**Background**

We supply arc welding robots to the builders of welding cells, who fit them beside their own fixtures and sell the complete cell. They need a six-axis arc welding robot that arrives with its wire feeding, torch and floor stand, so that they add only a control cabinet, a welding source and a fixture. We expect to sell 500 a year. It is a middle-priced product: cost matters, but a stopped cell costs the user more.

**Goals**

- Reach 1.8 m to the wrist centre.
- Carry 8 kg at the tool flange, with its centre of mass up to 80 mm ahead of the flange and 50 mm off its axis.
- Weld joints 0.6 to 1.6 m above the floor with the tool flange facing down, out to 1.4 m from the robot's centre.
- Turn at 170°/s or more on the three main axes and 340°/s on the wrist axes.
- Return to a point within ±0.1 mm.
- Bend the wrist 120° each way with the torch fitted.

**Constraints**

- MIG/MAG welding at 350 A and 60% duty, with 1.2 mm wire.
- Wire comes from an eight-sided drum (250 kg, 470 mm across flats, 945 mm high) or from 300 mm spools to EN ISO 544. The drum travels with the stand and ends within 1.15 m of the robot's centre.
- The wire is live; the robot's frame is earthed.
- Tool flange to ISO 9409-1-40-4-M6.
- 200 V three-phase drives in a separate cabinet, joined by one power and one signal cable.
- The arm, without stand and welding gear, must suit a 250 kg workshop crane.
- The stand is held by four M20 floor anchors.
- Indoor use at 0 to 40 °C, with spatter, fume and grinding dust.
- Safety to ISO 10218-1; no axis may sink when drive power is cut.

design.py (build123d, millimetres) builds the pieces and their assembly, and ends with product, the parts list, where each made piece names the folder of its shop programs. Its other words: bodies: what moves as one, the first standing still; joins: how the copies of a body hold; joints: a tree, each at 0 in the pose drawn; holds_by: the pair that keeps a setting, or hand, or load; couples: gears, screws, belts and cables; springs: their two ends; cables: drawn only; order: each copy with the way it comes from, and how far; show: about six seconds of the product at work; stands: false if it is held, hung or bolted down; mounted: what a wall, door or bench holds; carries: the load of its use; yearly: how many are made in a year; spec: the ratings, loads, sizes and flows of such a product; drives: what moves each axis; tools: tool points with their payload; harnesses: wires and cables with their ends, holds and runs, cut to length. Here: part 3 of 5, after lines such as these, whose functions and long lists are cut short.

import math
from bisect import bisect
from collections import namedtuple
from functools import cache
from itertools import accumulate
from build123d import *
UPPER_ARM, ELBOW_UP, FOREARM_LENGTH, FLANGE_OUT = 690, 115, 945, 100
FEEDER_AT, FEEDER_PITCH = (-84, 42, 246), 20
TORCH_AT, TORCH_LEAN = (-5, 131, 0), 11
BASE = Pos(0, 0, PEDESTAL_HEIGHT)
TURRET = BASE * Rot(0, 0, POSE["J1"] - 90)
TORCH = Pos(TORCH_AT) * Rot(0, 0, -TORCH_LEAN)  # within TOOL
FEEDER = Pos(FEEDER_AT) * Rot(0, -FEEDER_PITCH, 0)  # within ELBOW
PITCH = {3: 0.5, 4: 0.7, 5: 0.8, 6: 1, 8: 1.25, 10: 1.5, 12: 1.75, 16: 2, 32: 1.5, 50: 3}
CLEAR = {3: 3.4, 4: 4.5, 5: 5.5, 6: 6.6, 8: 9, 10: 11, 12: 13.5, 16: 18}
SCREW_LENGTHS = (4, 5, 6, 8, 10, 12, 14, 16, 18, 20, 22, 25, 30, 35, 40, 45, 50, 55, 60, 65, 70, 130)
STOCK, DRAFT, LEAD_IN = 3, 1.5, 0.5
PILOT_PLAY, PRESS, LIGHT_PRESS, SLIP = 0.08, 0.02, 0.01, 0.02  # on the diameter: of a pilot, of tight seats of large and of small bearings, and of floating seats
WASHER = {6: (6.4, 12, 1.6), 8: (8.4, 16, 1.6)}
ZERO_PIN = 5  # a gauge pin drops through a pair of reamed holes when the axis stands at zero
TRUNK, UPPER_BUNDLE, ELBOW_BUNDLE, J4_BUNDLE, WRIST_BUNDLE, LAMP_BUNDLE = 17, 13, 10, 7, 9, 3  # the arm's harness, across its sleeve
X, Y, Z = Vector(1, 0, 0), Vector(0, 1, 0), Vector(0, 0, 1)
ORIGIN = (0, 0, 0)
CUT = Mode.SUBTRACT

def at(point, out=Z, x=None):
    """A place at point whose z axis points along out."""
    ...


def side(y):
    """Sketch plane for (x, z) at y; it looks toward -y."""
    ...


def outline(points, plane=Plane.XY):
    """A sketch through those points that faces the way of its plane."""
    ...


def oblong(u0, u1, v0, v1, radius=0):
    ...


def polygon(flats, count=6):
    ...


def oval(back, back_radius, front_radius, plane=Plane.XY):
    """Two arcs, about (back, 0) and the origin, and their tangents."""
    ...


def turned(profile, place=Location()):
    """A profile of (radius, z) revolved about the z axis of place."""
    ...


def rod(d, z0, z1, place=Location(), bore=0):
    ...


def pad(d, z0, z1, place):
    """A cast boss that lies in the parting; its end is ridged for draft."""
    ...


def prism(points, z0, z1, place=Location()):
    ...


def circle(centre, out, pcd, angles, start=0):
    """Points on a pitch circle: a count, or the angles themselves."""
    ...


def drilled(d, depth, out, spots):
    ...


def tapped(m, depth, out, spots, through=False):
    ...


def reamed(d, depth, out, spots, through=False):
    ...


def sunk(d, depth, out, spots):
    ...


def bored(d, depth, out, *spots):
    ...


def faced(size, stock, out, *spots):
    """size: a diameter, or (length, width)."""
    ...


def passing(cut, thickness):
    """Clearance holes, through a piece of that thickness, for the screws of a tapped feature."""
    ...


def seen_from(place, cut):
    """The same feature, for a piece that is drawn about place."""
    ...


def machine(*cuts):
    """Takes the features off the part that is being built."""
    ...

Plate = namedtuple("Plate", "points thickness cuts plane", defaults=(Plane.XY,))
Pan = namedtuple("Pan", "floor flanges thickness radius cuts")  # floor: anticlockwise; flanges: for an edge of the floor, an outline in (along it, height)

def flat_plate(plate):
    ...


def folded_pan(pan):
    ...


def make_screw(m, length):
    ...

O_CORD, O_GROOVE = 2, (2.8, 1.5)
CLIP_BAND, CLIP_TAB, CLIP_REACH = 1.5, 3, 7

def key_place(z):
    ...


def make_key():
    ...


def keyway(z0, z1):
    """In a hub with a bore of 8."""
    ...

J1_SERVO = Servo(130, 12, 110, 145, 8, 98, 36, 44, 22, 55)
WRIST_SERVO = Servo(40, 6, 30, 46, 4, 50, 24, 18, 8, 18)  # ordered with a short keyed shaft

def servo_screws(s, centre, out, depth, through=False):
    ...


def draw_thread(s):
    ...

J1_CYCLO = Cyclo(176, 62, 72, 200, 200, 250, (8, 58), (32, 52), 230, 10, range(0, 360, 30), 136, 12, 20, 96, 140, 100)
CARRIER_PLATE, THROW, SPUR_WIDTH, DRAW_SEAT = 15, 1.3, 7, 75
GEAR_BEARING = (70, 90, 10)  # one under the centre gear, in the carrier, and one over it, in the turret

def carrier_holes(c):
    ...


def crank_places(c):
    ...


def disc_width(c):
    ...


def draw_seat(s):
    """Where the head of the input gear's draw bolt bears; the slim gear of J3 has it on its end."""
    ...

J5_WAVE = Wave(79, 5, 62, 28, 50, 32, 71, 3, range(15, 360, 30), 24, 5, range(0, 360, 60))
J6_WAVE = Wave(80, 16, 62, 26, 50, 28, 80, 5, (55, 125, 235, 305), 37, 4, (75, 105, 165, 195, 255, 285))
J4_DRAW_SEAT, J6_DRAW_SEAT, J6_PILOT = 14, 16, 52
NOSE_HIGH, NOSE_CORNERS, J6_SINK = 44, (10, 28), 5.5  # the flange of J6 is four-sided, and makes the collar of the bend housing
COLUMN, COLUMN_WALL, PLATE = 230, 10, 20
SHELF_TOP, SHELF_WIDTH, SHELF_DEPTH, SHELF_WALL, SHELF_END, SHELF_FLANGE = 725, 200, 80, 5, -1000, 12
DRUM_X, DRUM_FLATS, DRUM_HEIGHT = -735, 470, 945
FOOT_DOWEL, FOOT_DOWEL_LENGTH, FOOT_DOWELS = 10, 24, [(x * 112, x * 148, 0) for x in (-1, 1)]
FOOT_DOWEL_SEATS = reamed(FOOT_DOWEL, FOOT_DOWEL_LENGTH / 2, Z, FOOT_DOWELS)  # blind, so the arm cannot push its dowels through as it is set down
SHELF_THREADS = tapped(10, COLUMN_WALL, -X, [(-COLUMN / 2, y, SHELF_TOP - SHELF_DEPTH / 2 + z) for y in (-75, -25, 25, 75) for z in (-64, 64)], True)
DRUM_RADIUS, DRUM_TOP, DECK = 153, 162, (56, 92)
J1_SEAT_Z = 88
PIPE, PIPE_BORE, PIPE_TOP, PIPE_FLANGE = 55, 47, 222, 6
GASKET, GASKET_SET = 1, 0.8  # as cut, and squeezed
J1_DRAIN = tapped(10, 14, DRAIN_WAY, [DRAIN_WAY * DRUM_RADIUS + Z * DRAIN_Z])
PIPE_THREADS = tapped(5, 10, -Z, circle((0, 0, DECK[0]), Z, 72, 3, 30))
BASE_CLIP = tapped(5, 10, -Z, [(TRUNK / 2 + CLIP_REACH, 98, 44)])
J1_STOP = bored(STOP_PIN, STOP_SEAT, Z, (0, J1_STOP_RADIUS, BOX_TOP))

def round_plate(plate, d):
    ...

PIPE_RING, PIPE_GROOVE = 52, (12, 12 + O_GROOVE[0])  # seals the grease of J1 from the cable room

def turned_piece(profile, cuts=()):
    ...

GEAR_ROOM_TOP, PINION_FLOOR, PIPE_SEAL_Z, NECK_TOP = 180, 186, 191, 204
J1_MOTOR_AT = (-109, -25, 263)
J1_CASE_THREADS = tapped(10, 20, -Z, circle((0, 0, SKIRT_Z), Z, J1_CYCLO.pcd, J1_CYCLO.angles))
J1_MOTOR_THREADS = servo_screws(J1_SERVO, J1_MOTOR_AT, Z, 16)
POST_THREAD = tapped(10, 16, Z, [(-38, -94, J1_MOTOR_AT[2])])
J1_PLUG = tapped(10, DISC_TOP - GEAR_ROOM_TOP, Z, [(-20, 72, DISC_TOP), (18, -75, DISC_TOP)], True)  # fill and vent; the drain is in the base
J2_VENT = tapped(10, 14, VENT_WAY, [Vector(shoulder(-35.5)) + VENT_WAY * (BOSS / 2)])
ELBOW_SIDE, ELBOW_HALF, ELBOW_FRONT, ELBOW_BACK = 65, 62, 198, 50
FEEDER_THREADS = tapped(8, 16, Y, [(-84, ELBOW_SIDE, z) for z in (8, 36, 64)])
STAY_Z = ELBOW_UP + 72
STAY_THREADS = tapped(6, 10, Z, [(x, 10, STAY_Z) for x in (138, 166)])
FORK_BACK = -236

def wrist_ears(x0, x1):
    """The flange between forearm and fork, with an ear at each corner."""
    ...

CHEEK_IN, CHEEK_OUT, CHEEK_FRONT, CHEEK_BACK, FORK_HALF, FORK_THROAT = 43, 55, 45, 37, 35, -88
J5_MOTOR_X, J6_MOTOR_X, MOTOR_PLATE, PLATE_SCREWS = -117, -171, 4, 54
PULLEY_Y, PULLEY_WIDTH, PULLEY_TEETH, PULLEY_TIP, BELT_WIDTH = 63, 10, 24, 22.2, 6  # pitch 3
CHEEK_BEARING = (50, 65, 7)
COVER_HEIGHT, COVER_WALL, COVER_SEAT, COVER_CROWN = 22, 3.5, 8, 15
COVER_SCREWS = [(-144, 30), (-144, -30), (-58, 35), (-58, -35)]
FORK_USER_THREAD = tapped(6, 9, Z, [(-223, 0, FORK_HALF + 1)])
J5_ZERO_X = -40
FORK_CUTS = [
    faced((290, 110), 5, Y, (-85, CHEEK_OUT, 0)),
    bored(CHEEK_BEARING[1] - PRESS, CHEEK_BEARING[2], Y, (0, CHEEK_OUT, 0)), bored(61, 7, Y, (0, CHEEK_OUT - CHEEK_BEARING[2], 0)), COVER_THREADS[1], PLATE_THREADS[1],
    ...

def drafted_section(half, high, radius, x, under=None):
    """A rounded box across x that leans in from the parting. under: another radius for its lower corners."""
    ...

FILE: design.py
@cache
def fork_skin():
    ears = wrist_ears(FORK_BACK - 5, FORK_BACK + 20)
    with BuildPart() as part:
        extrude(outline([(FORK_BACK - 6.5, 0), (FORK_BACK - 5, -40), (FORK_THROAT - 1, -40, 26), (FORK_THROAT, 0), (FORK_THROAT - 1, 40, 26), (FORK_BACK - 5, 40)], side(50)), 100)
        extrude(drafted_section(CHEEK_IN + 3, FORK_HALF + 1, 9, FORK_BACK - 10), 200, mode=Mode.INTERSECT)
        add(ears)
        for y in (CHEEK_OUT + 5, -CHEEK_IN):
            extrude(oval(J6_MOTOR_X, CHEEK_BACK, CHEEK_FRONT, side(y)), CHEEK_OUT + 5 - CHEEK_IN)
        extrude(outline(oblong(J6_MOTOR_X, FORK_THROAT - 16, -FORK_HALF - 1, FORK_HALF + 1), side(CHEEK_IN + 1)), 2 * CHEEK_IN + 2)
        extrude(drafted_section(CHEEK_OUT + 3.5, 50, 1, FORK_BACK - 10), 300, mode=Mode.INTERSECT)
    return part.part


@cache
def fork_room():
    """Takes the two motors crosswise, with a way for their wires above and below"""
    with BuildPart() as part:
        extrude(outline(oblong(J6_MOTOR_X - 23, J5_MOTOR_X + 22, -22.5, 22.5, 6), side(CHEEK_OUT + 4)), 2 * CHEEK_OUT + 8)
        extrude(outline(oblong(-37, 37, -31, 31, 8), Plane.YZ.offset(FORK_BACK + 21)), 100)
    return part.part


def make_wrist_fork():
    with BuildPart() as part:
        add(fork_skin())
        add(fork_room(), mode=CUT)
        machine(*FORK_CUTS, FORK_USER_THREAD)
    return part.part


COVER_CUTS = [faced((290, 110), 2, -Z, (-85, 0, 0)), drilled(CLEAR[4], COVER_SEAT, -Z, [(x, y, 0) for x, y in COVER_SCREWS]),
              sunk(8, COVER_HEIGHT - COVER_SEAT, Z, [(x, y, COVER_HEIGHT) for x, y in COVER_SCREWS])]


COVER_RIM = Plane.XY.offset(-2)


@cache
def cover_skin():
    with BuildPart() as part:
        extrude(oval(J6_MOTOR_X, CHEEK_BACK, CHEEK_FRONT, COVER_RIM), COVER_HEIGHT + 2, taper=3)
        fillet(part.edges().group_by(Axis.Z)[-1], COVER_CROWN)
    return part.part


@cache
def cover_room():
    with BuildPart() as part:
        extrude(oval(J6_MOTOR_X, CHEEK_BACK - COVER_WALL, CHEEK_FRONT - COVER_WALL, COVER_RIM), COVER_HEIGHT + 2 - COVER_WALL, taper=3)
        fillet(part.edges().group_by(Axis.Z)[-1], COVER_CROWN - COVER_WALL)
        add([turned([(0, -2), (6, -2), (7.5, COVER_HEIGHT), (0, COVER_HEIGHT)], Pos(x, y, 0)) for x, y in COVER_SCREWS], mode=CUT)
    return part.part


def make_wrist_cover():
    with BuildPart() as part:
        add(cover_skin())
        add(cover_room(), mode=CUT)
        machine(*COVER_CUTS)
    return part.part


WRIST_GASKET = Plate(None, GASKET, [drilled(CLEAR[4], GASKET, -Z, [(x, y, 0) for x, y in COVER_SCREWS])])
WRIST_MOTOR_THREADS = servo_screws(WRIST_SERVO, ORIGIN, -Z, MOTOR_PLATE, True)
MOTOR_CARRIER = Plate([(x * u, y * v, 3) for x, y, run in ((1, 1, 1), (-1, 1, -1), (-1, -1, 1), (1, -1, -1)) for u, v in ((22, 20), (6.5, 31.5))[::run]], MOTOR_PLATE,
                      [drilled(WRIST_SERVO.pilot + 0.4, MOTOR_PLATE, -Z, [ORIGIN]), WRIST_MOTOR_THREADS])


def make_wrist_gasket():
    with BuildPart() as part:
        extrude(oval(J6_MOTOR_X, CHEEK_BACK, CHEEK_FRONT), GASKET)
        extrude(oval(J6_MOTOR_X, CHEEK_BACK - COVER_WALL, CHEEK_FRONT - COVER_WALL), GASKET, mode=CUT)
        add([rod(12, 0, GASKET, Pos(x, y, 0)) for x, y in COVER_SCREWS])
        machine(*WRIST_GASKET.cuts)
    return part.part


def make_motor_plate():
    """Its slots tension the belt"""
    with BuildPart() as part:
        add(flat_plate(MOTOR_CARRIER))
        with BuildSketch():
            with GridLocations(0, PLATE_SCREWS, 1, 2):
                SlotCenterToCenter(3, CLEAR[3])
        extrude(amount=MOTOR_PLATE, mode=CUT)
    return part.part


PULLEY_SCREW = tapped(3, PULLEY_TIP / 2, X, [(PULLEY_TIP / 2, 0, PULLEY_WIDTH / 2)], True)


def make_pulley():
    with BuildPart() as part:
        add(rod(PULLEY_TIP, 0, PULLEY_WIDTH, bore=8))
        add([rod(1.7, 1, PULLEY_WIDTH, Pos(p)) for p in circle(ORIGIN, Z, PULLEY_TIP - 0.5, PULLEY_TEETH, 7.5)], mode=CUT)
        add([rod(26, z, z + 1, bore=8) for z in (0, PULLEY_WIDTH - 1)])
        add(keyway(0, PULLEY_WIDTH), mode=CUT)
        machine(PULLEY_SCREW)
    return part.part


def make_belt(motor_x):
    with BuildPart() as part:
        extrude(oval(motor_x, PULLEY_TIP / 2 + 1.2, PULLEY_TIP / 2 + 1.2), BELT_WIDTH)
        extrude(oval(motor_x, PULLEY_TIP / 2, PULLEY_TIP / 2), BELT_WIDTH, mode=CUT)
    return part.part


# ======================================================================== bend housing and tool flange, in BEND
BEND_HALF, BEND_SIDE, BEND_HIGH, BEND_BACK, NOSE_START, NOSE_X, NOSE = 31, 41, 43, -50, 52, 60, 81
J5_WAVE_Y = -CHEEK_OUT - J5_WAVE.thick
J5_SEAT_Y = J5_WAVE_Y + J5_WAVE.face
J5_WALL, CARTRIDGE_NOSE, CARTRIDGE_START, CARTRIDGE_PCD = 8, 34, 23, 41
BEVEL_SHAFT, BEVEL_BEARING, BEVEL_BEARING_Z = (8, 73), (8, 19, 6), (23, 46)
BEVEL_TEETH, BEVEL_MODULE, BEVEL_BACK, BEVEL_SCREW_Z = 20, 1, 21, 17.5
CARTRIDGE_THREADS = [tapped(3, 7, out, circle(out * BEND_SIDE, out, CARTRIDGE_PCD, 4, 45)) for out in (Y, X)]
J6_THREADS = tapped(J6_WAVE.screw, 11, X, circle((NOSE_X, 0, 0), X, J6_WAVE.pcd, J6_WAVE.angles))
J5_RING = Plate(None, 2, [drilled(12, 2, -Z, [ORIGIN]), drilled(CLEAR[J5_WAVE.bolt], 2, -Z, circle(ORIGIN, Z, J5_WAVE.bolt_pcd, J5_WAVE.bolts))])  # as on J3
BEND_PLUG = tapped(10, 10, -Z, [(-10, 0, -BEND_HIGH)], True)  # greases the mitre gears
GAUGE_THREADS = tapped(4, 6, Z, [((NOSE_START + NOSE_X) / 2, y, NOSE_HIGH) for y in (-9, 9)])  # take the gauge whose pin finds the zero of J6 in the tool flange's rim
BEND_CUTS = [
    faced(124, 5, X, (NOSE_X, 0, 0)), bored(J6_PILOT, NOSE_X - BEND_SIDE, X, (NOSE_X, 0, 0)), bored(CARTRIDGE_NOSE, 24, X, (BEND_SIDE, 0, 0)), CARTRIDGE_THREADS[1], J6_THREADS,
    faced(100, 4, Y, (0, BEND_SIDE, 0)), bored(CARTRIDGE_NOSE, BEND_SIDE - J5_SEAT_Y - J5_WALL, Y, (0, BEND_SIDE, 0)), CARTRIDGE_THREADS[0],
    reamed(ZERO_PIN, 8, Y, [(J5_ZERO_X, BEND_SIDE, 0)]),
    faced(88, 4, -Y, (0, -BEND_SIDE, 0)), bored(J5_WAVE.body + 3, BEND_SIDE + J5_SEAT_Y - 3, -Y, (0, -BEND_SIDE, 0)), bored(J5_WAVE.output, 3, -Y, (0, J5_SEAT_Y - 3, 0)),
    drilled(CLEAR[J5_WAVE.bolt], J5_WALL, -Y, circle((0, J5_SEAT_Y, 0), Y, J5_WAVE.bolt_pcd, J5_WAVE.bolts))]


@cache
def bend_skin():
    over = NOSE_HIGH + 1
    with BuildPart() as collar:
        extrude(outline([(NOSE_START - 1.5, 0), (NOSE_START, -over), (NOSE_X + 2, -over), (NOSE_X + 3.5, 0), (NOSE_X + 2, over), (NOSE_START, over)], side(NOSE)), 2 * NOSE)
        extrude(drafted_section(NOSE / 2, NOSE_HIGH, NOSE_CORNERS[0], 0, NOSE_CORNERS[1]), 2 * NOSE_X, mode=Mode.INTERSECT)
    with BuildPart() as part:
        extrude(outline([(BEND_BACK - 1, 0), (BEND_BACK, -BEND_HIGH - 1, 12), (NOSE_X, -BEND_HIGH - 1), (NOSE_X, BEND_HIGH + 1), (BEND_BACK, BEND_HIGH + 1, 12)], side(40)), 80)
        extrude(drafted_section(BEND_HALF, BEND_HIGH, 9, BEND_BACK - 2, 15), 120, mode=Mode.INTERSECT)
        add(collar.part)
        add([pad(60, 0, BEND_SIDE + 2, at(ORIGIN, Y)), pad(78, 1, BEND_SIDE + 2, at(ORIGIN, -Y)), pad(14, 20, BEND_SIDE + 2, at((J5_ZERO_X, 0, 0), Y))])
    return part.part


@cache
def bend_room():
    core = CARTRIDGE_NOSE / 2 - STOCK
    with BuildPart() as part:
        add(turned([(0, 0), (core - 1, 0), (core - 1, BEND_SIDE + STOCK), (J6_PILOT / 2 - STOCK, BEND_SIDE + STOCK), (J6_PILOT / 2 - STOCK, NOSE_X + 5), (0, NOSE_X + 5)], at(ORIGIN, X, Z)))
        add(rod(2 * core, 0, BEND_SIDE + 4, at(ORIGIN, Y, -X)))
        extrude(outline(oblong(-39, CARTRIDGE_START, -34, 34, 10), side(CARTRIDGE_START)), CARTRIDGE_START - J5_SEAT_Y - J5_WALL - STOCK)
    return part.part


def make_bend_housing():
    with BuildPart() as part:
        add(bend_skin())
        add(bend_room(), mode=CUT)
        machine(*BEND_CUTS, BEND_PLUG, GAUGE_THREADS)
    return part.part


def make_j5_clamp_ring():
    return round_plate(J5_RING, CARTRIDGE_NOSE - 0.5)


# Two like cartridges carry the mitre gears; z counts from the wrist centre. The one across is also the journal of J5
CHEEK_SEAT, BEVEL_SEAT = (CHEEK_BEARING[0] - SLIP) / 2, (BEVEL_BEARING[1] - LIGHT_PRESS) / 2
CARTRIDGE_MOUTH, CIRCLIP_THICK, CIRCLIP_GROOVE = 20, 1, (20, 1.1)  # a circlip shuts the bearings in; diameter and width of its groove to DIN 472 for a bore of 19
CIRCLIP_Z = (BEVEL_BEARING_Z[0] - CIRCLIP_GROOVE[1], BEVEL_BEARING_Z[0])
CARTRIDGE_PROFILE = [(10, CARTRIDGE_MOUTH), (16.5, CARTRIDGE_MOUTH), (16.98, CARTRIDGE_MOUTH + 0.5), (16.98, BEND_SIDE), (CHEEK_SEAT, BEND_SIDE), (CHEEK_SEAT, CHEEK_OUT - 0.5), (24.5, CHEEK_OUT),
                     (8, CHEEK_OUT), (8, BEVEL_BEARING_Z[1] + 6), (BEVEL_SEAT, BEVEL_BEARING_Z[1] + 6), (BEVEL_SEAT, CARTRIDGE_MOUTH + 0.5)]
CARTRIDGE_SINK = 4
CARTRIDGE_CUTS = [sunk(6, CARTRIDGE_SINK, Z, circle((0, 0, CHEEK_OUT), Z, CARTRIDGE_PCD, 4, 45)), drilled(CLEAR[3], CHEEK_OUT - BEND_SIDE, Z, circle((0, 0, CHEEK_OUT), Z, CARTRIDGE_PCD, 4, 45))]
BEVEL_END, BEVEL_JOURNAL = BEVEL_BEARING[0] / 2 - 0.01, (BEVEL_BEARING[0] + 0.006) / 2  # journals k5
BEVEL_SHAFT_PROFILE = [(0, BEVEL_SHAFT[0]), (3.6, BEVEL_SHAFT[0]), (BEVEL_END, BEVEL_SHAFT[0] + 0.4), (BEVEL_END, BEVEL_BEARING_Z[0]), (BEVEL_JOURNAL, BEVEL_BEARING_Z[0]),
                       (BEVEL_JOURNAL, BEVEL_BEARING_Z[0] + 6), (5, BEVEL_BEARING_Z[0] + 6), (5, BEVEL_BEARING_Z[1]), (BEVEL_JOURNAL, BEVEL_BEARING_Z[1]),
                       (BEVEL_JOURNAL, BEVEL_BEARING_Z[1] + 6), (BEVEL_END, BEVEL_BEARING_Z[1] + 6), (BEVEL_END, BEVEL_SHAFT[1] - 0.4), (3.6, BEVEL_SHAFT[1]), (0, BEVEL_SHAFT[1])]
BEVEL_KEYS = (BEVEL_SCREW_Z, PULLEY_Y + PULLEY_WIDTH / 2)
BEVEL_SHAFT_CUTS = [tapped(3, 8, Z, [(0, 0, BEVEL_SHAFT[1])])]
BEVEL_SCREW = tapped(3, 8, X, [(8, 0, BEVEL_SCREW_Z)], True)


def make_bevel_cartridge():
    with BuildPart() as part:
        add(turned_piece(CARTRIDGE_PROFILE, CARTRIDGE_CUTS))
        add(rod(CIRCLIP_GROOVE[0], *CIRCLIP_Z), mode=CUT)
    return part.part


def make_circlip():
    """As it sits in its groove."""
    r, eyes = CIRCLIP_GROOVE[0] / 2, circle(ORIGIN, Z, 15.8, (-32, 32))
    with BuildPart() as part:
        with BuildSketch():
            Circle(r)
            with Locations((0.5, 0)):
                Circle(r - 1.7, mode=CUT)
            with Locations((r, 0)):
                Rectangle(r, 2 * eyes[1].Y, mode=CUT)
            with Locations(*eyes):
                Circle(1.9)
                Circle(1, mode=CUT)
        extrude(amount=CIRCLIP_THICK)
    return part.part


def make_bevel_shaft():
    with BuildPart() as part:
        add(turned_piece(BEVEL_SHAFT_PROFILE, BEVEL_SHAFT_CUTS))
        add([key_place(z) * make_key() for z in BEVEL_KEYS], mode=CUT)
    return part.part


def make_mitre_gear():
    """Straight teeth on a pitch cone of 45 degrees, whose apex is the origin."""
    r, lean = BEVEL_TEETH * BEVEL_MODULE / 2, math.sqrt(0.5)
    flank = [(-1.4, 0.86), (-0.5, 0.85), (0, 0.72), (0.5, 0.53), (0.95, 0.3)]  # height over the pitch cone, half thickness
    heel = [Vector(r + h * lean, w, r - h * lean) for h, w in flank + [(h, -w) for h, w in flank[::-1]]]
    root, toe = (r - 1.25 * lean, r + 1.25 * lean), 0.7
    tooth = Solid.make_loft([Wire.make_polygon([p * f for p in heel]) for f in (toe, 1)], True)
    with BuildPart() as part:
        add(turned([(4, root[1] * (toe - 0.01)), (root[0] * (toe - 0.01), root[1] * (toe - 0.01)), (root[0] * 1.01, root[1] * 1.01), (8, 13), (8, BEVEL_BACK), (5.6, BEVEL_BACK),
                    (5.6, CARTRIDGE_START), (4, CARTRIDGE_START)]))
        add([Rot(0, 0, 360 * k / BEVEL_TEETH) * tooth for k in range(BEVEL_TEETH)])
        add(keyway(0, CARTRIDGE_START), mode=CUT)
        machine(BEVEL_SCREW)
    return part.part


# Tool flange to ISO 9409-1-40-4-M6; z = 0 is its face
FLANGE_THICK, FLANGE_SINK, ADAPTOR, ADAPTOR_SINK, MOUNT_END = FLANGE_OUT - NOSE_X - J6_WAVE.face, 5, 16, 10, 54
FLANGE_RIM, ADAPTOR_SKIRT, MOUNT = 50, 11, 56  # the adaptor's skirt centres on the flange's rim, and keeps spatter off it
FLANGE_PROFILE = [(0, -FLANGE_THICK - 3), (5, -FLANGE_THICK - 3), (5.48, -FLANGE_THICK - 2.5), (5.48, -FLANGE_THICK), (FLANGE_RIM / 2 - 0.02, -FLANGE_THICK),
                  (FLANGE_RIM / 2 - 0.02, -0.5), (24.5, 0), (13, 0), (12.5, -0.5), (12.5, -6), (0, -6)]
FLANGE_THREADS = tapped(6, FLANGE_THICK, Z, circle(ORIGIN, Z, 40, 4, 45), True)
FLANGE_CUTS = [sunk(7.5, FLANGE_SINK, Z, circle(ORIGIN, Z, J6_WAVE.bolt_pcd, J6_WAVE.bolts)), drilled(CLEAR[4], FLANGE_THICK, Z, circle(ORIGIN, Z, J6_WAVE.bolt_pcd, J6_WAVE.bolts)),
               FLANGE_THREADS, reamed(6, 6, Z, [(20, 0, 0)])]
FLANGE_ZERO = reamed(3, 3, Y, [(0, FLANGE_RIM / 2, -6)])
ADAPTOR_ZERO = drilled(4, 4, Y, [(0, MOUNT / 2, FLANGE_ZERO.spots[0][2])])
ADAPTOR_PROFILE = [(0, 0), (FLANGE_RIM / 2, 0), (FLANGE_RIM / 2, 0.5 - ADAPTOR_SKIRT), (FLANGE_RIM / 2 + 0.5, -ADAPTOR_SKIRT), (MOUNT / 2, -ADAPTOR_SKIRT), (MOUNT / 2, ADAPTOR - 0.5),
                   (MOUNT / 2 - 0.5, ADAPTOR), (9.96, ADAPTOR), (9.96, ADAPTOR + 2.5), (9.5, ADAPTOR + 3), (0, ADAPTOR + 3)]
ADAPTOR_THREADS = tapped(5, ADAPTOR, Z, circle((0, 0, ADAPTOR), Z, 42, (90, 180, 270)), True)
ADAPTOR_CUTS = [sunk(13, ADAPTOR_SINK, Z, circle((0, 0, ADAPTOR), Z, 40, 4, 45)), passing(FLANGE_THREADS, ADAPTOR), ADAPTOR_THREADS, reamed(6, ADAPTOR, Z, [(20, 0, ADAPTOR)], True)]
MOUNT_PCD, MOUNT_DOWEL_PCD = 36, 22
MOUNT_THREADS = tapped(5, 10, Z, circle((0, 0, MOUNT_END), Z, MOUNT_PCD, 4, 45))
MOUNT_SINK, MOUNT_DOWELS = 20, reamed(5, 8.5, Z, circle((0, 0, MOUNT_END), Z, MOUNT_DOWEL_PCD, 2, 90))


def make_tool_flange():
    return turned_piece(FLANGE_PROFILE, [*FLANGE_CUTS, FLANGE_ZERO])


def make_insulating_adaptor():
    return turned_piece(ADAPTOR_PROFILE, [*ADAPTOR_CUTS, ADAPTOR_ZERO])


def make_collision_mount():
    holes, r = passing(ADAPTOR_THREADS, MOUNT_END - ADAPTOR), MOUNT / 2
    return turned_piece([(0, ADAPTOR), (r, ADAPTOR), (r, 47), (r - 1, 47), (r - 1, 48), (r, 48), (r, MOUNT_END, 1), (0, MOUNT_END)],
                        [holes, sunk(9, MOUNT_SINK, Z, holes.spots), MOUNT_THREADS, MOUNT_DOWELS, bored(20, 4, -Z, (0, 0, ADAPTOR)), reamed(6, 7, -Z, [(20, 0, ADAPTOR)])])


# ======================================================================== torch and its holder, in TOOL; the torch's own pieces lie along x of TORCH
TORCH_SHANK, CLAMP_HIGH, CLAMP_SPAN, CLAMP_WIDTH, CLAMP_GAP = 28, 20, (110, 166), 50, 0.5
NECK_START, NECK_KINK, NECK_ANGLE, NECK_RADIUS, STICK_OUT = 268, 290, 22, 60, 14
WIRE_TIP = ((TORCH * Pos(NECK_KINK, 0, 0)).position.Y) / math.sin(math.radians(TORCH_LEAN + NECK_ANGLE))  # from the kink to the axis of J6
NOZZLE = Pos(NECK_KINK, 0, 0) * Rot(0, 0, -NECK_ANGLE) * at(ORIGIN, X)
BRACKET_WIDTH, BRACKET_FOOT, BRACKET_HEEL = 46, 12, -28

CLAMP_SCREWS = [(x, z) for x in (CLAMP_SPAN[0] + 10, CLAMP_SPAN[1] - 10) for z in (-18, 18)]
CLAMP_DOWELS = (CLAMP_SPAN[0] + 12, CLAMP_SPAN[1] - 12)  # they place the lower half and key the torch, whose shoulder lies on the clamp


def on_torch(x, y):
    return tuple((TORCH * Pos(x, y, 0)).position)[:2]


BRACKET_OUTLINE = [(MOUNT_END, BRACKET_HEEL, 1), (MOUNT_END + BRACKET_FOOT, BRACKET_HEEL, 1), (MOUNT_END + BRACKET_FOOT, 36, 20), (*on_torch(92, -CLAMP_HIGH - 14), 9),
                   (*on_torch(180, -CLAMP_HIGH - 14), 3), (*on_torch(180, -CLAMP_HIGH), 3), (*on_torch(88, -CLAMP_HIGH), 3), (56, 88, 6), (22, 44, 3), (22, 36, 3), (MOUNT_END, 36, 8.5)]
CLAMP_THREADS = tapped(5, 14, TORCH.y_axis.direction, [(TORCH * Pos(x, -CLAMP_HIGH, z)).position for x, z in CLAMP_SCREWS], True)
HOLDER_THREADS = [tapped(4, 8, Z * way, [(MOUNT_END + BRACKET_FOOT / 2, y, way * BRACKET_WIDTH / 2) for y in (-20, -6)]) for way in (-1, 1)]
LEAD_CLIP = tapped(5, 10, Z, [(72, 83, BRACKET_WIDTH / 2)])  # for the seam sensor's cable
BRACKET_DOWELS = reamed(5, CLAMP_THREADS.depth, CLAMP_THREADS.out, [(TORCH * Pos(x, -CLAMP_HIGH, 0)).position for x in CLAMP_DOWELS], True)
FOOT_PINS = circle((MOUNT_END, 0, 0), X, MOUNT_DOWEL_PCD, 2, 90)  # one dowel of the mount places the bracket; the other has play
BRACKET_CUTS = [drilled(CLEAR[5], BRACKET_FOOT, -X, circle((MOUNT_END, 0, 0), X, MOUNT_PCD, 4, 45)), reamed(5, BRACKET_FOOT, -X, FOOT_PINS[:1], True),
                drilled(5.2, BRACKET_FOOT, -X, FOOT_PINS[1:]), CLAMP_THREADS, BRACKET_DOWELS, *HOLDER_THREADS, LEAD_CLIP]
CLAMP_CUTS = [drilled(CLEAR[5], CLAMP_HIGH, Y, [(x, CLAMP_HIGH, z) for x, z in CLAMP_SCREWS]), reamed(5, 7, Y, [(CLAMP_DOWELS[1], CLAMP_HIGH, 0)], True),
              drilled(5.3, 7, Y, [(CLAMP_DOWELS[0], CLAMP_HIGH, 0)])]  # the second dowel has play
SENSOR_SPAN, SENSOR_SIDES, SENSOR_HALF, SHIELD_THICK = (42, 108), (-88, -32), 20, 3
HOLDER_SPAN, HOLDER_CHEEK, HOLDER_THICK = (MOUNT_END + 0.5, 107), 32, 2
SENSOR_THREADS = tapped(4, 8, Y, [(x, SENSOR_SIDES[1], 0) for x in (80, 98)])
SENSOR_SOCKET = (SENSOR_SPAN[0], -42, 10)
SHIELD_THREADS = tapped(4, 8, X, [(SENSOR_SPAN[1], -48, z) for z in (-14, 14)])
SHIELD = Plate(oblong(SENSOR_SIDES[0], -22, -26, 26, 5), SHIELD_THICK, [passing(SHIELD_THREADS, SHIELD_THICK), drilled(10, SHIELD_THICK, -X, [(SENSOR_SPAN[1], -44, 0)])],
               Plane.YZ.offset(SENSOR_SPAN[1]))
HOLDER_PLACE = at((HOLDER_SPAN[0], SENSOR_SIDES[1], 0), Y)  # within TOOL; the holder straddles the bracket's foot
HOLDER_PLAY = 0.25  # at each cheek, for the scatter of its bend; the screws draw the cheeks in
HOLDER_LENGTH, HOLDER_FLOOR = HOLDER_SPAN[1] - HOLDER_SPAN[0], BRACKET_WIDTH / 2 + HOLDER_PLAY - HOLDER_THICK
SENSOR_HOLDER = Pan(oblong(0, HOLDER_LENGTH, -HOLDER_FLOOR, HOLDER_FLOOR), dict.fromkeys((0, 2), [(0, HOLDER_CHEEK, 4), (HOLDER_LENGTH, HOLDER_CHEEK, 4)]), HOLDER_THICK, HOLDER_THICK,
                    [seen_from(HOLDER_PLACE, holes) for holes in (passing(SENSOR_THREADS, HOLDER_THICK), *(passing(threads, HOLDER_PLAY + HOLDER_THICK) for threads in HOLDER_THREADS))])


def make_torch_bracket():
    with BuildPart() as part:
        extrude(outline(BRACKET_OUTLINE, Plane.XY.offset(-BRACKET_WIDTH / 2)), BRACKET_WIDTH)
        machine(*BRACKET_CUTS)
    return part.part


def make_torch_clamp():
    with BuildPart() as part:
        extrude(outline(oblong(CLAMP_GAP, CLAMP_HIGH, -CLAMP_WIDTH / 2, CLAMP_WIDTH / 2), Plane.YZ.offset(CLAMP_SPAN[0])), CLAMP_SPAN[1] - CLAMP_SPAN[0])
        add(rod(TORCH_SHANK, *CLAMP_SPAN, at(ORIGIN, X)), mode=CUT)
        machine(*CLAMP_CUTS)
    return part.part


def make_torch_body():
    with BuildPart() as part:
        add(turned([(3, 70), (TORCH_SHANK / 2, 70), (TORCH_SHANK / 2, CLAMP_SPAN[1]), (18, CLAMP_SPAN[1]), (18, 226), (16, 226), (16, 230), (20, 232), (20, 244), (19, 246), (20, 248), (20, NECK_START, 3),
                    (9, NECK_START), (9, NECK_START - 20), (3, NECK_START - 20)],
                   at(ORIGIN, X)))
        extrude(outline(oblong(CLAMP_DOWELS[0] - 5, CLAMP_DOWELS[1] + 5, -2.51, 2.51, 2.5), side(2.5 - TORCH_SHANK / 2)), 3, mode=CUT)
    return part.part


def make_torch_handle():
    with BuildPart() as part:
        add(turned([(3, -2), (17, -2, 3), (25, 14, 20), (24, 74, 4), (TORCH_SHANK / 2, 74), (TORCH_SHANK / 2, 70), (3, 70)], at(ORIGIN, X)))
        extrude(outline(oblong(22, 48, -33, -10, 7), Plane.XY.offset(-10)), 20)
        for x in (16, 64):  # the screws of its two shells
            add(rod(8, 19, 26, Pos(x, 0, 0)), mode=CUT)
            add(Pos(x, 0, 19) * make_screw(4, 8))
    return part.part


def make_torch_neck():
    with BuildPart() as part:
        with BuildLine():
            FilletPolyline((NECK_START, 0), (NECK_KINK, 0), (NOZZLE * Pos(0, 0, 58)).position, radius=NECK_RADIUS)
        with BuildSketch(Plane.YZ.offset(NECK_START)):
            Circle(13)
            Circle(3, mode=CUT)
        sweep()
        add(rod(18, NECK_START - 20, NECK_START, at(ORIGIN, X), bore=6))
        add(rod(12, 46, 58, NOZZLE), mode=CUT)
    return part.part


def make_gas_nozzle():
    end = WIRE_TIP - STICK_OUT
    return turned_piece([(8, 58), (12, 58), (12, 76), (10.5, 78), (10.5, end - 22), (8.5, end), (7, end), (8, end - 22)])


def make_contact_tip():
    end = WIRE_TIP - STICK_OUT - 1
    with BuildPart() as part:
        add(turned([(3, 46), (6, 46), (6, 58), (8, 58), (8, 70), (6, 70), (6, 92), (4, 92), (4, end - 5), (2.5, end), (0.7, end), (0.7, 90), (3, 88)]))
        add([rod(2.5, -7, 7, at((0, 0, 80), out)) for out in (X, Y)], mode=CUT)
    return part.part


def make_seam_sensor():
    with BuildPart() as part:
        extrude(outline(oblong(*SENSOR_SIDES, -SENSOR_HALF, SENSOR_HALF, 4), Plane.YZ.offset(SENSOR_SPAN[0])), SENSOR_SPAN[1] - SENSOR_SPAN[0])
        fillet(part.edges().group_by(Axis.X)[0], 3)
        add(Pos(57, -48, SENSOR_HALF - 2) * make_screw(4, 8))  # holds its lid
        machine(SENSOR_THREADS, SHIELD_THREADS)
    return part.part


def make_sensor_holder():
    return folded_pan(SENSOR_HOLDER)


def make_spatter_shield():
    return flat_plate(SHIELD)


# ======================================================================== wire feeder, in FEEDER: the wire runs along x and leaves at the origin
FEEDER_LENGTH, FEEDER_HALF, FEEDER_BELLY, FEEDER_SOLE, FEED_ROLL, PRESS_ROLL, FEED_PINION = 180, 20, -62, -87, 40, 30, 26
ROLLS_X, KNOBS_X, FEED_MOTOR_X = (-68, -120), (-24, -164), -94
FEED_ROLL_Z, PRESS_ROLL_Z = -FEED_ROLL / 2, PRESS_ROLL / 2
FEED_MOTOR_Z = FEED_ROLL_Z - math.sqrt(((FEED_ROLL + FEED_PINION) / 2 + 0.3) ** 2 - (ROLLS_X[0] - FEED_MOTOR_X) ** 2)
FEED_MOTOR, FEED_MOTOR_END, WORM_AT, WORM_WHEEL = 52, -111, (FEED_MOTOR_X + 26, 57, 0), 40  # the motor hangs upright under a worm gear
FEEDER_FOOT, PLUG_LENGTH = oblong(-90, -18, -26, 10, 6), 134
FEEDER_FIXING = tapped(6, 10, -Z, [(x, y, FEEDER_SOLE) for x in (-80, -30) for y in (-18, -2)])
FEEDER_STUD = tapped(10, 16, Z, [(-8, -30, 8)])
FEEDER_INLET = tapped(12, 12, -X, [(-FEEDER_LENGTH - 24, 0, 0)], True)
FEEDER_OUTLET = tapped(16, 12, X, [(12, 0, 0)], True)
KNOB_THREADS = tapped(6, 12, Z, [(x, 0, 18) for x in KNOBS_X], True)
SOCKET_BOX_FRONT, SOCKET_BOX_TOP = -24, 14
FEEDER_SOCKETS = {name: (SOCKET_BOX_FRONT, y, z) for name, y, z in (("drive", 58, -16), ("relay", 42, 2), ("torch", 36, -18))}
GAS_ELBOW, GAS_INLET = (-36, 60, SOCKET_BOX_TOP), (-24, 60, 34)
GEARBOX_SCREWS = tapped(5, 8, Y, [(FEED_MOTOR_X + x, FEEDER_HALF, FEED_MOTOR_Z) for x in (-14, 14)], True)
CATCH_SCREW = tapped(5, 10, -Y, [(-33, -FEEDER_HALF, -50)])
OUTLET_STEM = tapped(12, 12, X, [(-4, 0, 0)], True)
VALVE_SCREWS = tapped(4, 5, -Z, [(-109, y, FEEDER_BELLY) for y in (-6, 6)], True)
ELBOW_STEM = tapped(10, 10, Z, [GAS_ELBOW])
FEEDER_JOINTS = [GEARBOX_SCREWS, CATCH_SCREW, OUTLET_STEM, VALVE_SCREWS, ELBOW_STEM]

# The bracket is a saddle over the J4 motor: a deck for the feeder, a leg down to the elbow housing, and an apron
FEEDER_PLATE, SADDLE_BEND, INSULATOR, BUSH_FLANGE = 5, 6, 3, 2
SADDLE = Pos(0, 0, FEEDER_SOLE - INSULATOR) * Rot(180, 0, 0)  # within FEEDER
SADDLE_LEG, SADDLE_APRON, APRON_Y, APRON_DEPTH = (-122, -58), (-90, 14), 69, 40
LEG_Y = FEEDER_AT[1] - ELBOW_SIDE + SADDLE_BEND


def on_leg(x, z, *radius):
    """A point of the elbow housing's side, on the bracket's leg."""
    p = ((FEEDER * SADDLE).inverse() * Pos(x, 0, z)).position
    return p.X - SADDLE_LEG[0], p.Z, *radius


FEEDER_BRACKET = Pan([(SADDLE_LEG[0], LEG_Y), (SADDLE_LEG[1], LEG_Y), (SADDLE_APRON[1], -8, 8), (SADDLE_APRON[1], APRON_Y), (SADDLE_APRON[0], APRON_Y)],
                     {3: [(0, APRON_DEPTH, 8), (SADDLE_APRON[1] - SADDLE_APRON[0], APRON_DEPTH, 8)],
                      0: [(0, 70, 30), on_leg(-100, -6, 6), on_leg(-70, -6, 6), on_leg(-70, 82, 10), (SADDLE_LEG[1] - SADDLE_LEG[0], 48, 10)]}, FEEDER_PLATE, SADDLE_BEND,
                     [seen_from(FEEDER * SADDLE, passing(FEEDER_THREADS, FEEDER_PLATE)), seen_from(SADDLE, passing(FEEDER_FIXING, INSULATOR + FEEDER_PLATE)._replace(size=9))])
FEEDER_INSULATOR = Plate(FEEDER_FOOT, INSULATOR, [passing(FEEDER_FIXING, INSULATOR)], Plane.XY.offset(FEEDER_SOLE - INSULATOR))


def make_feeder_bracket():
    return folded_pan(FEEDER_BRACKET)


def make_feeder_insulator():
    return flat_plate(FEEDER_INSULATOR)


def make_insulating_bush():
    return turned_piece([(3.1, -4.5), (4.4, -4.5), (4.4, 0), (7.5, 0), (7.5, BUSH_FLANGE), (3.1, BUSH_FLANGE)])


def feeder_axle(x, z):
    return at((x, 0, z), Y)


def studs(cut, bore=0):
    return [rod(cut.size, -cut.depth, 0, at(p, cut.out), bore) for p in cut.spots]


def make_feeder_frame():
    """The roll block with its inlet guide, on a leg and foot; the box for its sockets stands on the far side."""
    inlet = FEEDER_INLET.spots[0][0]
    with BuildPart() as part:
        extrude(outline([(-4, 18, 4), (-FEEDER_LENGTH, 18, 4), (-FEEDER_LENGTH, -12, 4), (-150, -16, 6), (-148, -44, 14), (-118, FEEDER_BELLY, 14), (-14, FEEDER_BELLY, 6), (-14, -20), (-4, -20)],
                        side(FEEDER_HALF)), 2 * FEEDER_HALF)
        extrude(outline(oblong(-FEEDER_LENGTH, -146, -30, 18), side(-12)), FEEDER_HALF, mode=CUT)
        extrude(outline([(-44, 30), (-143, 30), (-143, -41, 12), (-116, -57, 12), (-44, -57, 10)], side(12)), 12 + FEEDER_HALF, mode=CUT)
        extrude(outline(oblong(-142, -46, 0, 31, 6), side(FEEDER_HALF)), FEEDER_HALF - 12)
        extrude(outline(oblong(-17, 13, -60, -24, 4), Plane.YZ.offset(-14)), 14)
        extrude(outline([(-98, FEEDER_BELLY), (-82, FEEDER_SOLE + 6), (-30, FEEDER_SOLE + 6), (-30, -68, 8), (-58, -68, 3), (-58, FEEDER_BELLY)], side(6)), 22)
        extrude(outline(FEEDER_FOOT, Plane.XY.offset(FEEDER_SOLE)), 6)
        add([turned([(0, 0), (7, 0), (7, 16, 3), (0, 16)], Pos(p)) for p in FEEDER_FIXING.spots])
        extrude(outline(oblong(FEEDER_HALF - 4, 70, -29, SOCKET_BOX_TOP, 4), Plane.YZ.offset(SOCKET_BOX_FRONT)), -20)
        add(rod(16, inlet, -FEEDER_LENGTH, at(ORIGIN, X)))
        for x in ROLLS_X:
            add([turned([(0, -11), (8, -11), (8, -8.1), (5, -8.1), (5, 8.1), (8, 8.1), (8, 13), (0, 13)], feeder_axle(x, z)) for z in (FEED_ROLL_Z, PRESS_ROLL_Z)])
        add([rod(10.06, 0, FEEDER_HALF, feeder_axle(FEED_MOTOR_X, FEED_MOTOR_Z)), rod(3, inlet, 0, at(ORIGIN, X))], mode=CUT)
        machine(FEEDER_FIXING, FEEDER_INLET, KNOB_THREADS, *FEEDER_JOINTS)
    return part.part


def make_feeder_cover():
    """Over the feed rolls, with a raised panel and a catch."""
    with BuildPart() as part:
        extrude(outline([(-24, -12, 5), (-146, -12, 5), (-146, -43, 12), (-117, -60, 12), (-24, -60, 5)], side(-FEEDER_HALF)), 5)
        fillet(part.edges().group_by(Axis.Y)[0], 2)
        extrude(outline(oblong(-96, -42, -52, -18, 4), side(-FEEDER_HALF)), 13, taper=8)
        add([turned([(0, 0), (6, 0), (6, 12, 2), (0, 12)], at(CATCH_SCREW.spots[0], -Y)), *studs(CATCH_SCREW)])
    return part.part


def make_feeder_motor():
    """Worm gearbox, motor, and the cap of its encoder."""
    axle, r, y = feeder_axle(FEED_MOTOR_X, FEED_MOTOR_Z), FEED_MOTOR / 2, WORM_AT[1]
    with BuildPart() as part:
        add(turned([(0, FEEDER_HALF), (20, FEEDER_HALF), (20, y - 16), (28, y - 16, 3), (28, y + 16, 5), (0, y + 16)], axle))
        add(turned([(0, FEED_MOTOR_END), (r - 2, FEED_MOTOR_END, 5), (r - 2, -102), (r, -102), (r, -52), (r + 2, -52), (r + 2, -44, 2), (14, -36), (14, -12, 5), (0, -12)], Pos(WORM_AT)))
        add(turned([(0, 0), (17, 0), (16, 44, 11), (0, 44)], at(Vector(WORM_AT) - Z * 91, Y)))
        add(studs(GEARBOX_SCREWS))
        add([rod(10.06, 0, y, axle), rod(WORM_WHEEL + 1, y - 8.1, y + 8.1, axle)], mode=CUT)
    return part.part


def make_feeder_rotor():
    y = WORM_AT[1]
    return turned_piece([(0, -8), (FEED_PINION / 2, -8), (FEED_PINION / 2, 8), (5, 8), (5, y - 8), (WORM_WHEEL / 2, y - 8), (WORM_WHEEL / 2, y + 8), (0, y + 8)])


def make_feeder_outlet():
    """The brass block that takes the torch's connector and the welding cable."""
    front = FEEDER_OUTLET.spots[0][0]
    with BuildPart() as part:
        add([rod(40, -4, front, at(ORIGIN, X), bore=3), *studs(OUTLET_STEM, 3)])
        add(prism([(-18, -FEEDER_HALF), (-18, -39, 4), (front - 4, -39, 4), (front - 4, -10), (-4, -10), (-4, -FEEDER_HALF)], -15, FEEDER_STUD.spots[0][2]))
        add(prism(polygon(13), 0, 4, at((front - 4, -30, -3), X)))
        machine(FEEDER_STUD, FEEDER_OUTLET)
    return part.part


def make_gas_valve():
    body = at((-132, 0, -84), -X)
    with BuildPart() as part:
        add([prism(oblong(-140, -104, -12, 12, 4), -80, FEEDER_BELLY), *studs(VALVE_SCREWS)])
        add([rod(18, -4, 52, body), prism(polygon(22), 12, 22, body), prism(polygon(20), 38, 48, body)])
        add([turned([(0, 0), (8, 0), (8, 26, 3), (0, 26)], Pos(-152, 0, -84)), rod(12, 0, 20, at((-126, 0, -71), -Y))])
    return part.part


def make_gas_elbow():
    high = GAS_INLET[2] - GAS_ELBOW[2]
    with BuildPart() as part:
        add([prism(polygon(14), 0, 12, Pos(GAS_ELBOW)), turned([(0, 0), (6.5, 0), (6.5, high + 7, 3), (0, high + 7)], Pos(GAS_ELBOW))])
        add([rod(10, GAS_ELBOW[0] - GAS_INLET[0], 0, at(GAS_INLET, X), bore=5), *studs(ELBOW_STEM, 5)])
    return part.part


def make_feed_roll(d):
    return turned_piece([(5.03, -8), (d / 2, -8), (d / 2, -0.8), (d / 2 - 0.8, 0), (d / 2, 0.8), (d / 2, 8), (5.03, 8)])


def make_pressure_arm():
    """From the knob, at the origin, over its pressure roll."""
    with BuildPart() as part:
        extrude(outline([(14, 18), (14, 32, 4), (-12, 32), (-26, 40, 10), (-68, 40, 5), (-68, 32), (-26, 32), (-20, 18)], side(11)), 22)
        Hole(CLEAR[6] / 2)
    return part.part


def make_pressure_knob():
    with BuildPart() as part:
        add(turned([(0, 8), (3, 8), (3, 32), (7, 32), (7, 48), (4, 48), (4, 58), (12, 58, 1), (12, 78, 2), (0, 78)]))
        add([rod(3, 58, 78, Pos(p)) for p in circle(ORIGIN, Z, 25, 10, 18)], mode=CUT)
    return part.part


def make_torch_connector():
    with BuildPart() as part:
        loft([outline(oblong(-wide, wide, -high, high, corner), Plane.XY.offset(z))
              for z, wide, high, corner in ((0, 18, 21, 12), (5, 21, 24, 13), (56, 22, 25, 13), (PLUG_LENGTH - 4, 17, 19, 12), (PLUG_LENGTH, 15, 17, 11))], ruled=True)
        add(prism(oblong(-23, 23, -26, 26, 14), 18, 24))
        add(rod(16, -10, 0))
        add(rod(6, -10, PLUG_LENGTH), mode=CUT)
    return part.part


# The stay that carries the torch cable, in ELBOW
STAY_ROD, STAY_BEND, STAY_RUNS, STAY_LEAN = 14, 24, (96, 132, 66), 32
STAY_START = Vector(128, 26, STAY_Z + 12)
STAY_UP = Vector(0, math.sin(math.radians(STAY_LEAN)), math.cos(math.radians(STAY_LEAN)))
STAY_PATH = list(accumulate((X * STAY_RUNS[0], STAY_UP * STAY_RUNS[1], X * STAY_RUNS[2]), initial=STAY_START))
STAY_BLOCK, STAY_BLOCK_HIGH = oblong(130, 174, 1, 39, 3), 27
STAY_SCREW = tapped(6, 12, Z, [(162, STAY_START.Y, STAY_Z + STAY_BLOCK_HIGH)], True)
STAY_PIN = Vector(142, STAY_START.Y, STAY_Z)  # a cross pin keeps the stay from turning
STAY_HOLE = drilled(5.1, STAY_ROD, Z, [(STAY_PIN.X, STAY_PIN.Y, STAY_START.Z + STAY_ROD / 2)])
STAY_BLOCK_CUTS = [passing(STAY_THREADS, STAY_BLOCK_HIGH), drilled(STAY_ROD + 0.1, 44, X, [(174, STAY_START.Y, STAY_START.Z)]), STAY_SCREW,
                   reamed(5, STAY_BLOCK_HIGH, Z, [STAY_PIN + Z * STAY_BLOCK_HIGH], True)]


def make_cable_stay():
    with BuildPart() as part:
        with BuildLine():
            FilletPolyline(*STAY_PATH, radius=STAY_BEND)
        with BuildSketch(Plane(at(STAY_START, X))):
            Circle(STAY_ROD / 2)
        sweep()
        machine(STAY_HOLE)
    return part.part


def make_stay_block():
    with BuildPart() as part:
        extrude(outline(STAY_BLOCK, Plane.XY.offset(STAY_Z)), STAY_BLOCK_HIGH)
        machine(*STAY_BLOCK_CUTS)
    return part.part


# ======================================================================== where each copy stands, in the order of assembly
# Cap screws are class 12.9. Screws, set screws, studs and plugs go in with a sealing thread locker; faces that carry torque are put together dry and clean
# Dowels and lip seals are sold oversize for their press fit, and have their nominal size here
PLACES, ORDER, JOINS, SCREWS, CLIPS, O_RINGS = {}, [], [], set(), set(), set()
BODIES = {"base": []}


def point(frame, *p):
    return [round(v, 3) for v in (frame * Pos(*p)).position]


def way(frame, *v):
    return [round(c, 6) for c in (frame * Pos(Vector(*v).normalized())).position - frame.position]


def copies(piece, body, *places):
    known = PLACES.setdefault(piece, [])
    names = [f"{piece}-{len(known) + k + 1}" for k in range(len(places))]
    known += places
    BODIES.setdefault(body, []).extend(names)
    return names


def step(steps, names, source=None, travel=300):
    steps.append({"put": names, "from": source, "travel": travel} if source else {"put": names})
    return names


def put(steps, piece, body, place, source=Z, travel=300):
    """One copy or several, which come from source, a direction in their own place."""
    places = place if isinstance(place, list) else [place]
    names = step(steps, copies(piece, body, *places), way(places[0], source) if steps else None, travel)
    return names if isinstance(place, list) else names[0]


def put_group(steps, name, group, source, travel=300):
    steps.append({"group": name, "steps": group})
    step(steps, ["@" + name], source, travel)


def join(kind, first, *others):
    JOINS.extend([first, other, kind] for other in others)


def screws(steps, body, frame, threads, grip, length=None, travel=None):
    """Cap screws through grip into threads; the longest stock length that the threads take."""
    m = threads.size
    most = grip + threads.depth + (0 if threads.through else -1.5 * PITCH[m])
    length = length or max(n for n in SCREW_LENGTHS if n <= most)
    SCREWS.add((m, length))
    return put(steps, f"Screw M{m}x{length}", body, [frame * at(Vector(p) + threads.out * grip, threads.out) for p in threads.spots], Z, travel or length + 25)


def clip(steps, body, frame, threads, k, d, along, toward, turn=0):
    """A P-clip with its eye toward one side of its screw, and turned about that; gives the hold of the harness."""
    along, toward = (v.rotate(Axis(ORIGIN, threads.out), turn) for v in (along, toward))
    place = frame * at(threads.spots[k], threads.out, toward.cross(threads.out))
    CLIPS.add(d)
    name = put(steps, f"Clip {d}", body, place, Z, 35)
    screws(steps, body, frame, threads._replace(spots=[threads.spots[k]]), CLIP_TAB)
    return {"by": name, "at": point(place, 0, d / 2 + CLIP_REACH, d / 2 + CLIP_BAND + 0.5), "along": way(frame, along)}


def o_ring(steps, body, place, bore, z):
    O_RINGS.add(bore)
    put(steps, f"O-ring {bore}", body, place * Pos(0, 0, z - O_GROOVE[1] / 2), Z, 150)


def grease_plugs(steps, body, frame, *ports):
    for port in ports:
        put(steps, "Grease plug", body, [frame * at(p, port.out) * Pos(0, 0, -1.5) for p in port.spots])


def washers(steps, body, frame, threads, grip):
    """Lays them on grip, and gives the grip with them."""
    put(steps, f"Washer M{threads.size}", body, [frame * at(Vector(p) + threads.out * grip, threads.out) for p in threads.spots], Z, 80)
    return grip + WASHER[threads.size][2]


def dowels(steps, body, frame, holes, length, host):
    """Pressed into host for half their length."""
    join("press", host, *put(steps, f"Dowel {holes.size}", body, [frame * at(Vector(p) - holes.out * (length / 2), holes.out) for p in holes.spots], Z, 30))


def put_dowelled(steps, piece, body, frame, holes, length, source):
    """A piece whose dowels are pressed in on the bench."""
    group = []
    dowels(group, body, frame, holes, length, put(group, piece, body, frame))
    put_group(steps, piece.lower(), group, way(frame, source))


def hard_stop(steps, body, frame, seat, d, host):
    for place in (frame * at(p, seat.out) for p in seat.spots):
        join("press", put(steps, "Stop pin", body, place, Z, 60), host, put(steps, f"Buffer {d}", body, place, Z, 30))


def from_the_side(steps, frame, spot, lift):
    """The last piece is brought in radially, and then along z of frame."""
    steps[-1] = {"put": steps[-1]["put"], "path": [[lift * c for c in way(frame, Z)], [80 * c for c in way(frame, spot.X, spot.Y, 0)]]}


def servo(name, body, rotor, place, s):
    """Starts a group with the motor."""
    group = []
    step(group, [n for part in ("motor", "brake", "encoder") for n in copies(f"{name} {part}", body, place)] + copies(f"{name} rotor", rotor, place))
    if s.frame > 100:
        o_ring(group, body, place, s.pilot + 4, 0)
        put(group, f"{name} input gear", rotor, place)
        screws(group, rotor, place, draw_thread(s), draw_seat(s) - s.reach, travel=150)
    return group


def cyclo(name, c, place, carrier, case):
    middle, half = c.length / 2, disc_width(c) / 2
    return (copies(f"{name} reducer case", case, place) + copies(f"{name} carrier", carrier, place)
            + copies(f"{name} main bearing", case, place * Pos(0, 0, CARRIER_PLATE - 5.5), place * Pos(0, 0, c.length - CARRIER_PLATE + 0.5))
            + copies(f"{name} cycloid disc", carrier, place * Pos(0, 0, middle - half), place * Pos(0, 0, middle + half) * Rot(0, 180, 0))
            + [n for k, p in enumerate(crank_places(c), 1) for n in copies(f"{name} crank", f"{name} crank {k}", place * p)])


def cyclo_seals(steps, c, place, carrier, case):
    o_ring(steps, case, place, c.pilot + 4, c.flange_z[1])
    o_ring(steps, carrier, place * Rot(180, 0, 0), c.seal, 0)


def wave(name, place, case, output, generator):
    return copies(f"{name} circular spline", case, place) + copies(f"{name} flexspline", output[0], output[1]) + copies(f"{name} wave generator", generator, place)


def bearing(steps, name, place, inner, outer, source):
    return step(steps, copies(f"{name} inner ring", inner, place) + copies(f"{name} outer ring", outer, place), way(place, source), 150)


# ---- pedestal: all seams are MAG fillet welds
HOME = Location()
sole = put(ORDER, "Pedestal sole", "base", HOME)
column = put(ORDER, "Pedestal column", "base", HOME)
join("weld", column, sole, *(put(ORDER, "Pedestal gusset", "base", Rot(0, 0, a) * Pos(COLUMN / 2, 0, PLATE), X) for a in range(0, 360, 90)), put(ORDER, "Pedestal top", "base", BASE))
join("weld", sole, *(f"Pedestal gusset-{k + 1}" for k in range(4)))
shelf = []
join("weld", put(shelf, "Shelf beam", "base", HOME), put(shelf, "Shelf flange", "base", HOME, X), put(shelf, "Drum tray", "base", Pos(DRUM_X, 0, SHELF_TOP)))
for turn in (0, 180):
    join("weld", put(shelf, "Tray tab", "base", Pos(DRUM_X, 0, SHELF_TOP) * Rot(0, 0, turn), -Y), "Shelf beam-1", "Drum tray-1")
put_group(ORDER, "shelf", shelf, [-1, 0, 0])
screws(ORDER, "base", HOME, SHELF_THREADS, SHELF_FLANGE)
join("press", "Pedestal top-1", *put(ORDER, "Foot dowel", "base", [BASE * Pos(p) * Pos(0, 0, -FOOT_DOWEL_SEATS.depth) for p in FOOT_DOWELS]))

# ---- J1
J1_PLACE = BASE * Pos(0, 0, J1_SEAT_Z)
J1_CASE = TURRET * Pos(0, 0, J1_SEAT_Z)
robot = []
step(robot, cyclo("J1", J1_CYCLO, J1_PLACE, "base", "turret"))
PLACES["J1 reducer case"] = [J1_CASE]
cyclo_seals(robot, J1_CYCLO, J1_PLACE, "base", "turret")
geared = []
gear = put(geared, "J1 centre gear", "J1 centre gear", J1_PLACE)
for z, seat, source in ((J1_SEAT_Z + J1_CYCLO.length - GEAR_BEARING[2], "base", -Z), (GEAR_ROOM_TOP, "turret", Z)):
    join("press", gear, bearing(geared, "Gear bearing", BASE * Pos(0, 0, z), "J1 centre gear", seat, source)[0])
put_group(robot, "centre gear", geared, [0, 0, 1])
sealed = []
join("press", put(sealed, "Turret", "turret", TURRET), put(sealed, "Pipe seal", "turret", TURRET * Pos(0, 0, PIPE_SEAL_Z), -Z))
put_group(robot, "turret", sealed, [0, 0, 1])
screws(robot, "turret", TURRET, J1_CASE_THREADS, J1_CYCLO.flange_z[1] - J1_CYCLO.flange_z[0], travel=100)
footed = []
hard_stop(footed, "base", BASE, J1_STOP, 34, put(footed, "Base", "base", BASE))
grease_plugs(footed, "base", BASE, J1_DRAIN)
put_group(robot, "base", footed, [0, 0, -1])
screws(robot, "base", J1_PLACE, carrier_holes(J1_CYCLO), J1_SEAT_Z - DECK[0], travel=120)
PIPE_PLACE, piped = BASE * Pos(0, 0, DECK[0]), []
put(piped, "Centre pipe", "base", PIPE_PLACE)
o_ring(piped, "base", PIPE_PLACE, PIPE_RING, (sum(PIPE_GROOVE) + O_GROOVE[1]) / 2)
put_group(robot, "centre pipe", piped, [0, 0, -1])
screws(robot, "base", BASE, PIPE_THREADS, PIPE_FLANGE, travel=80)
ARM_HOLDS = {"deck": clip(robot, "base", BASE, BASE_CLIP, 0, TRUNK, -Y, -X)}
J1_MOTOR = TURRET * at(J1_MOTOR_AT, -Z, Y)
put_group(robot, "J1 drive", servo("J1", "turret", "J1 rotor", J1_MOTOR, J1_SERVO), [0, 0, 1])
screws(robot, "turret", TURRET, J1_MOTOR_THREADS, J1_SERVO.flange)
put(robot, "Stop post", "turret", TURRET * Pos(POST_THREAD.spots[0]))
grease_plugs(robot, "turret", TURRET, J1_PLUG, J2_VENT)
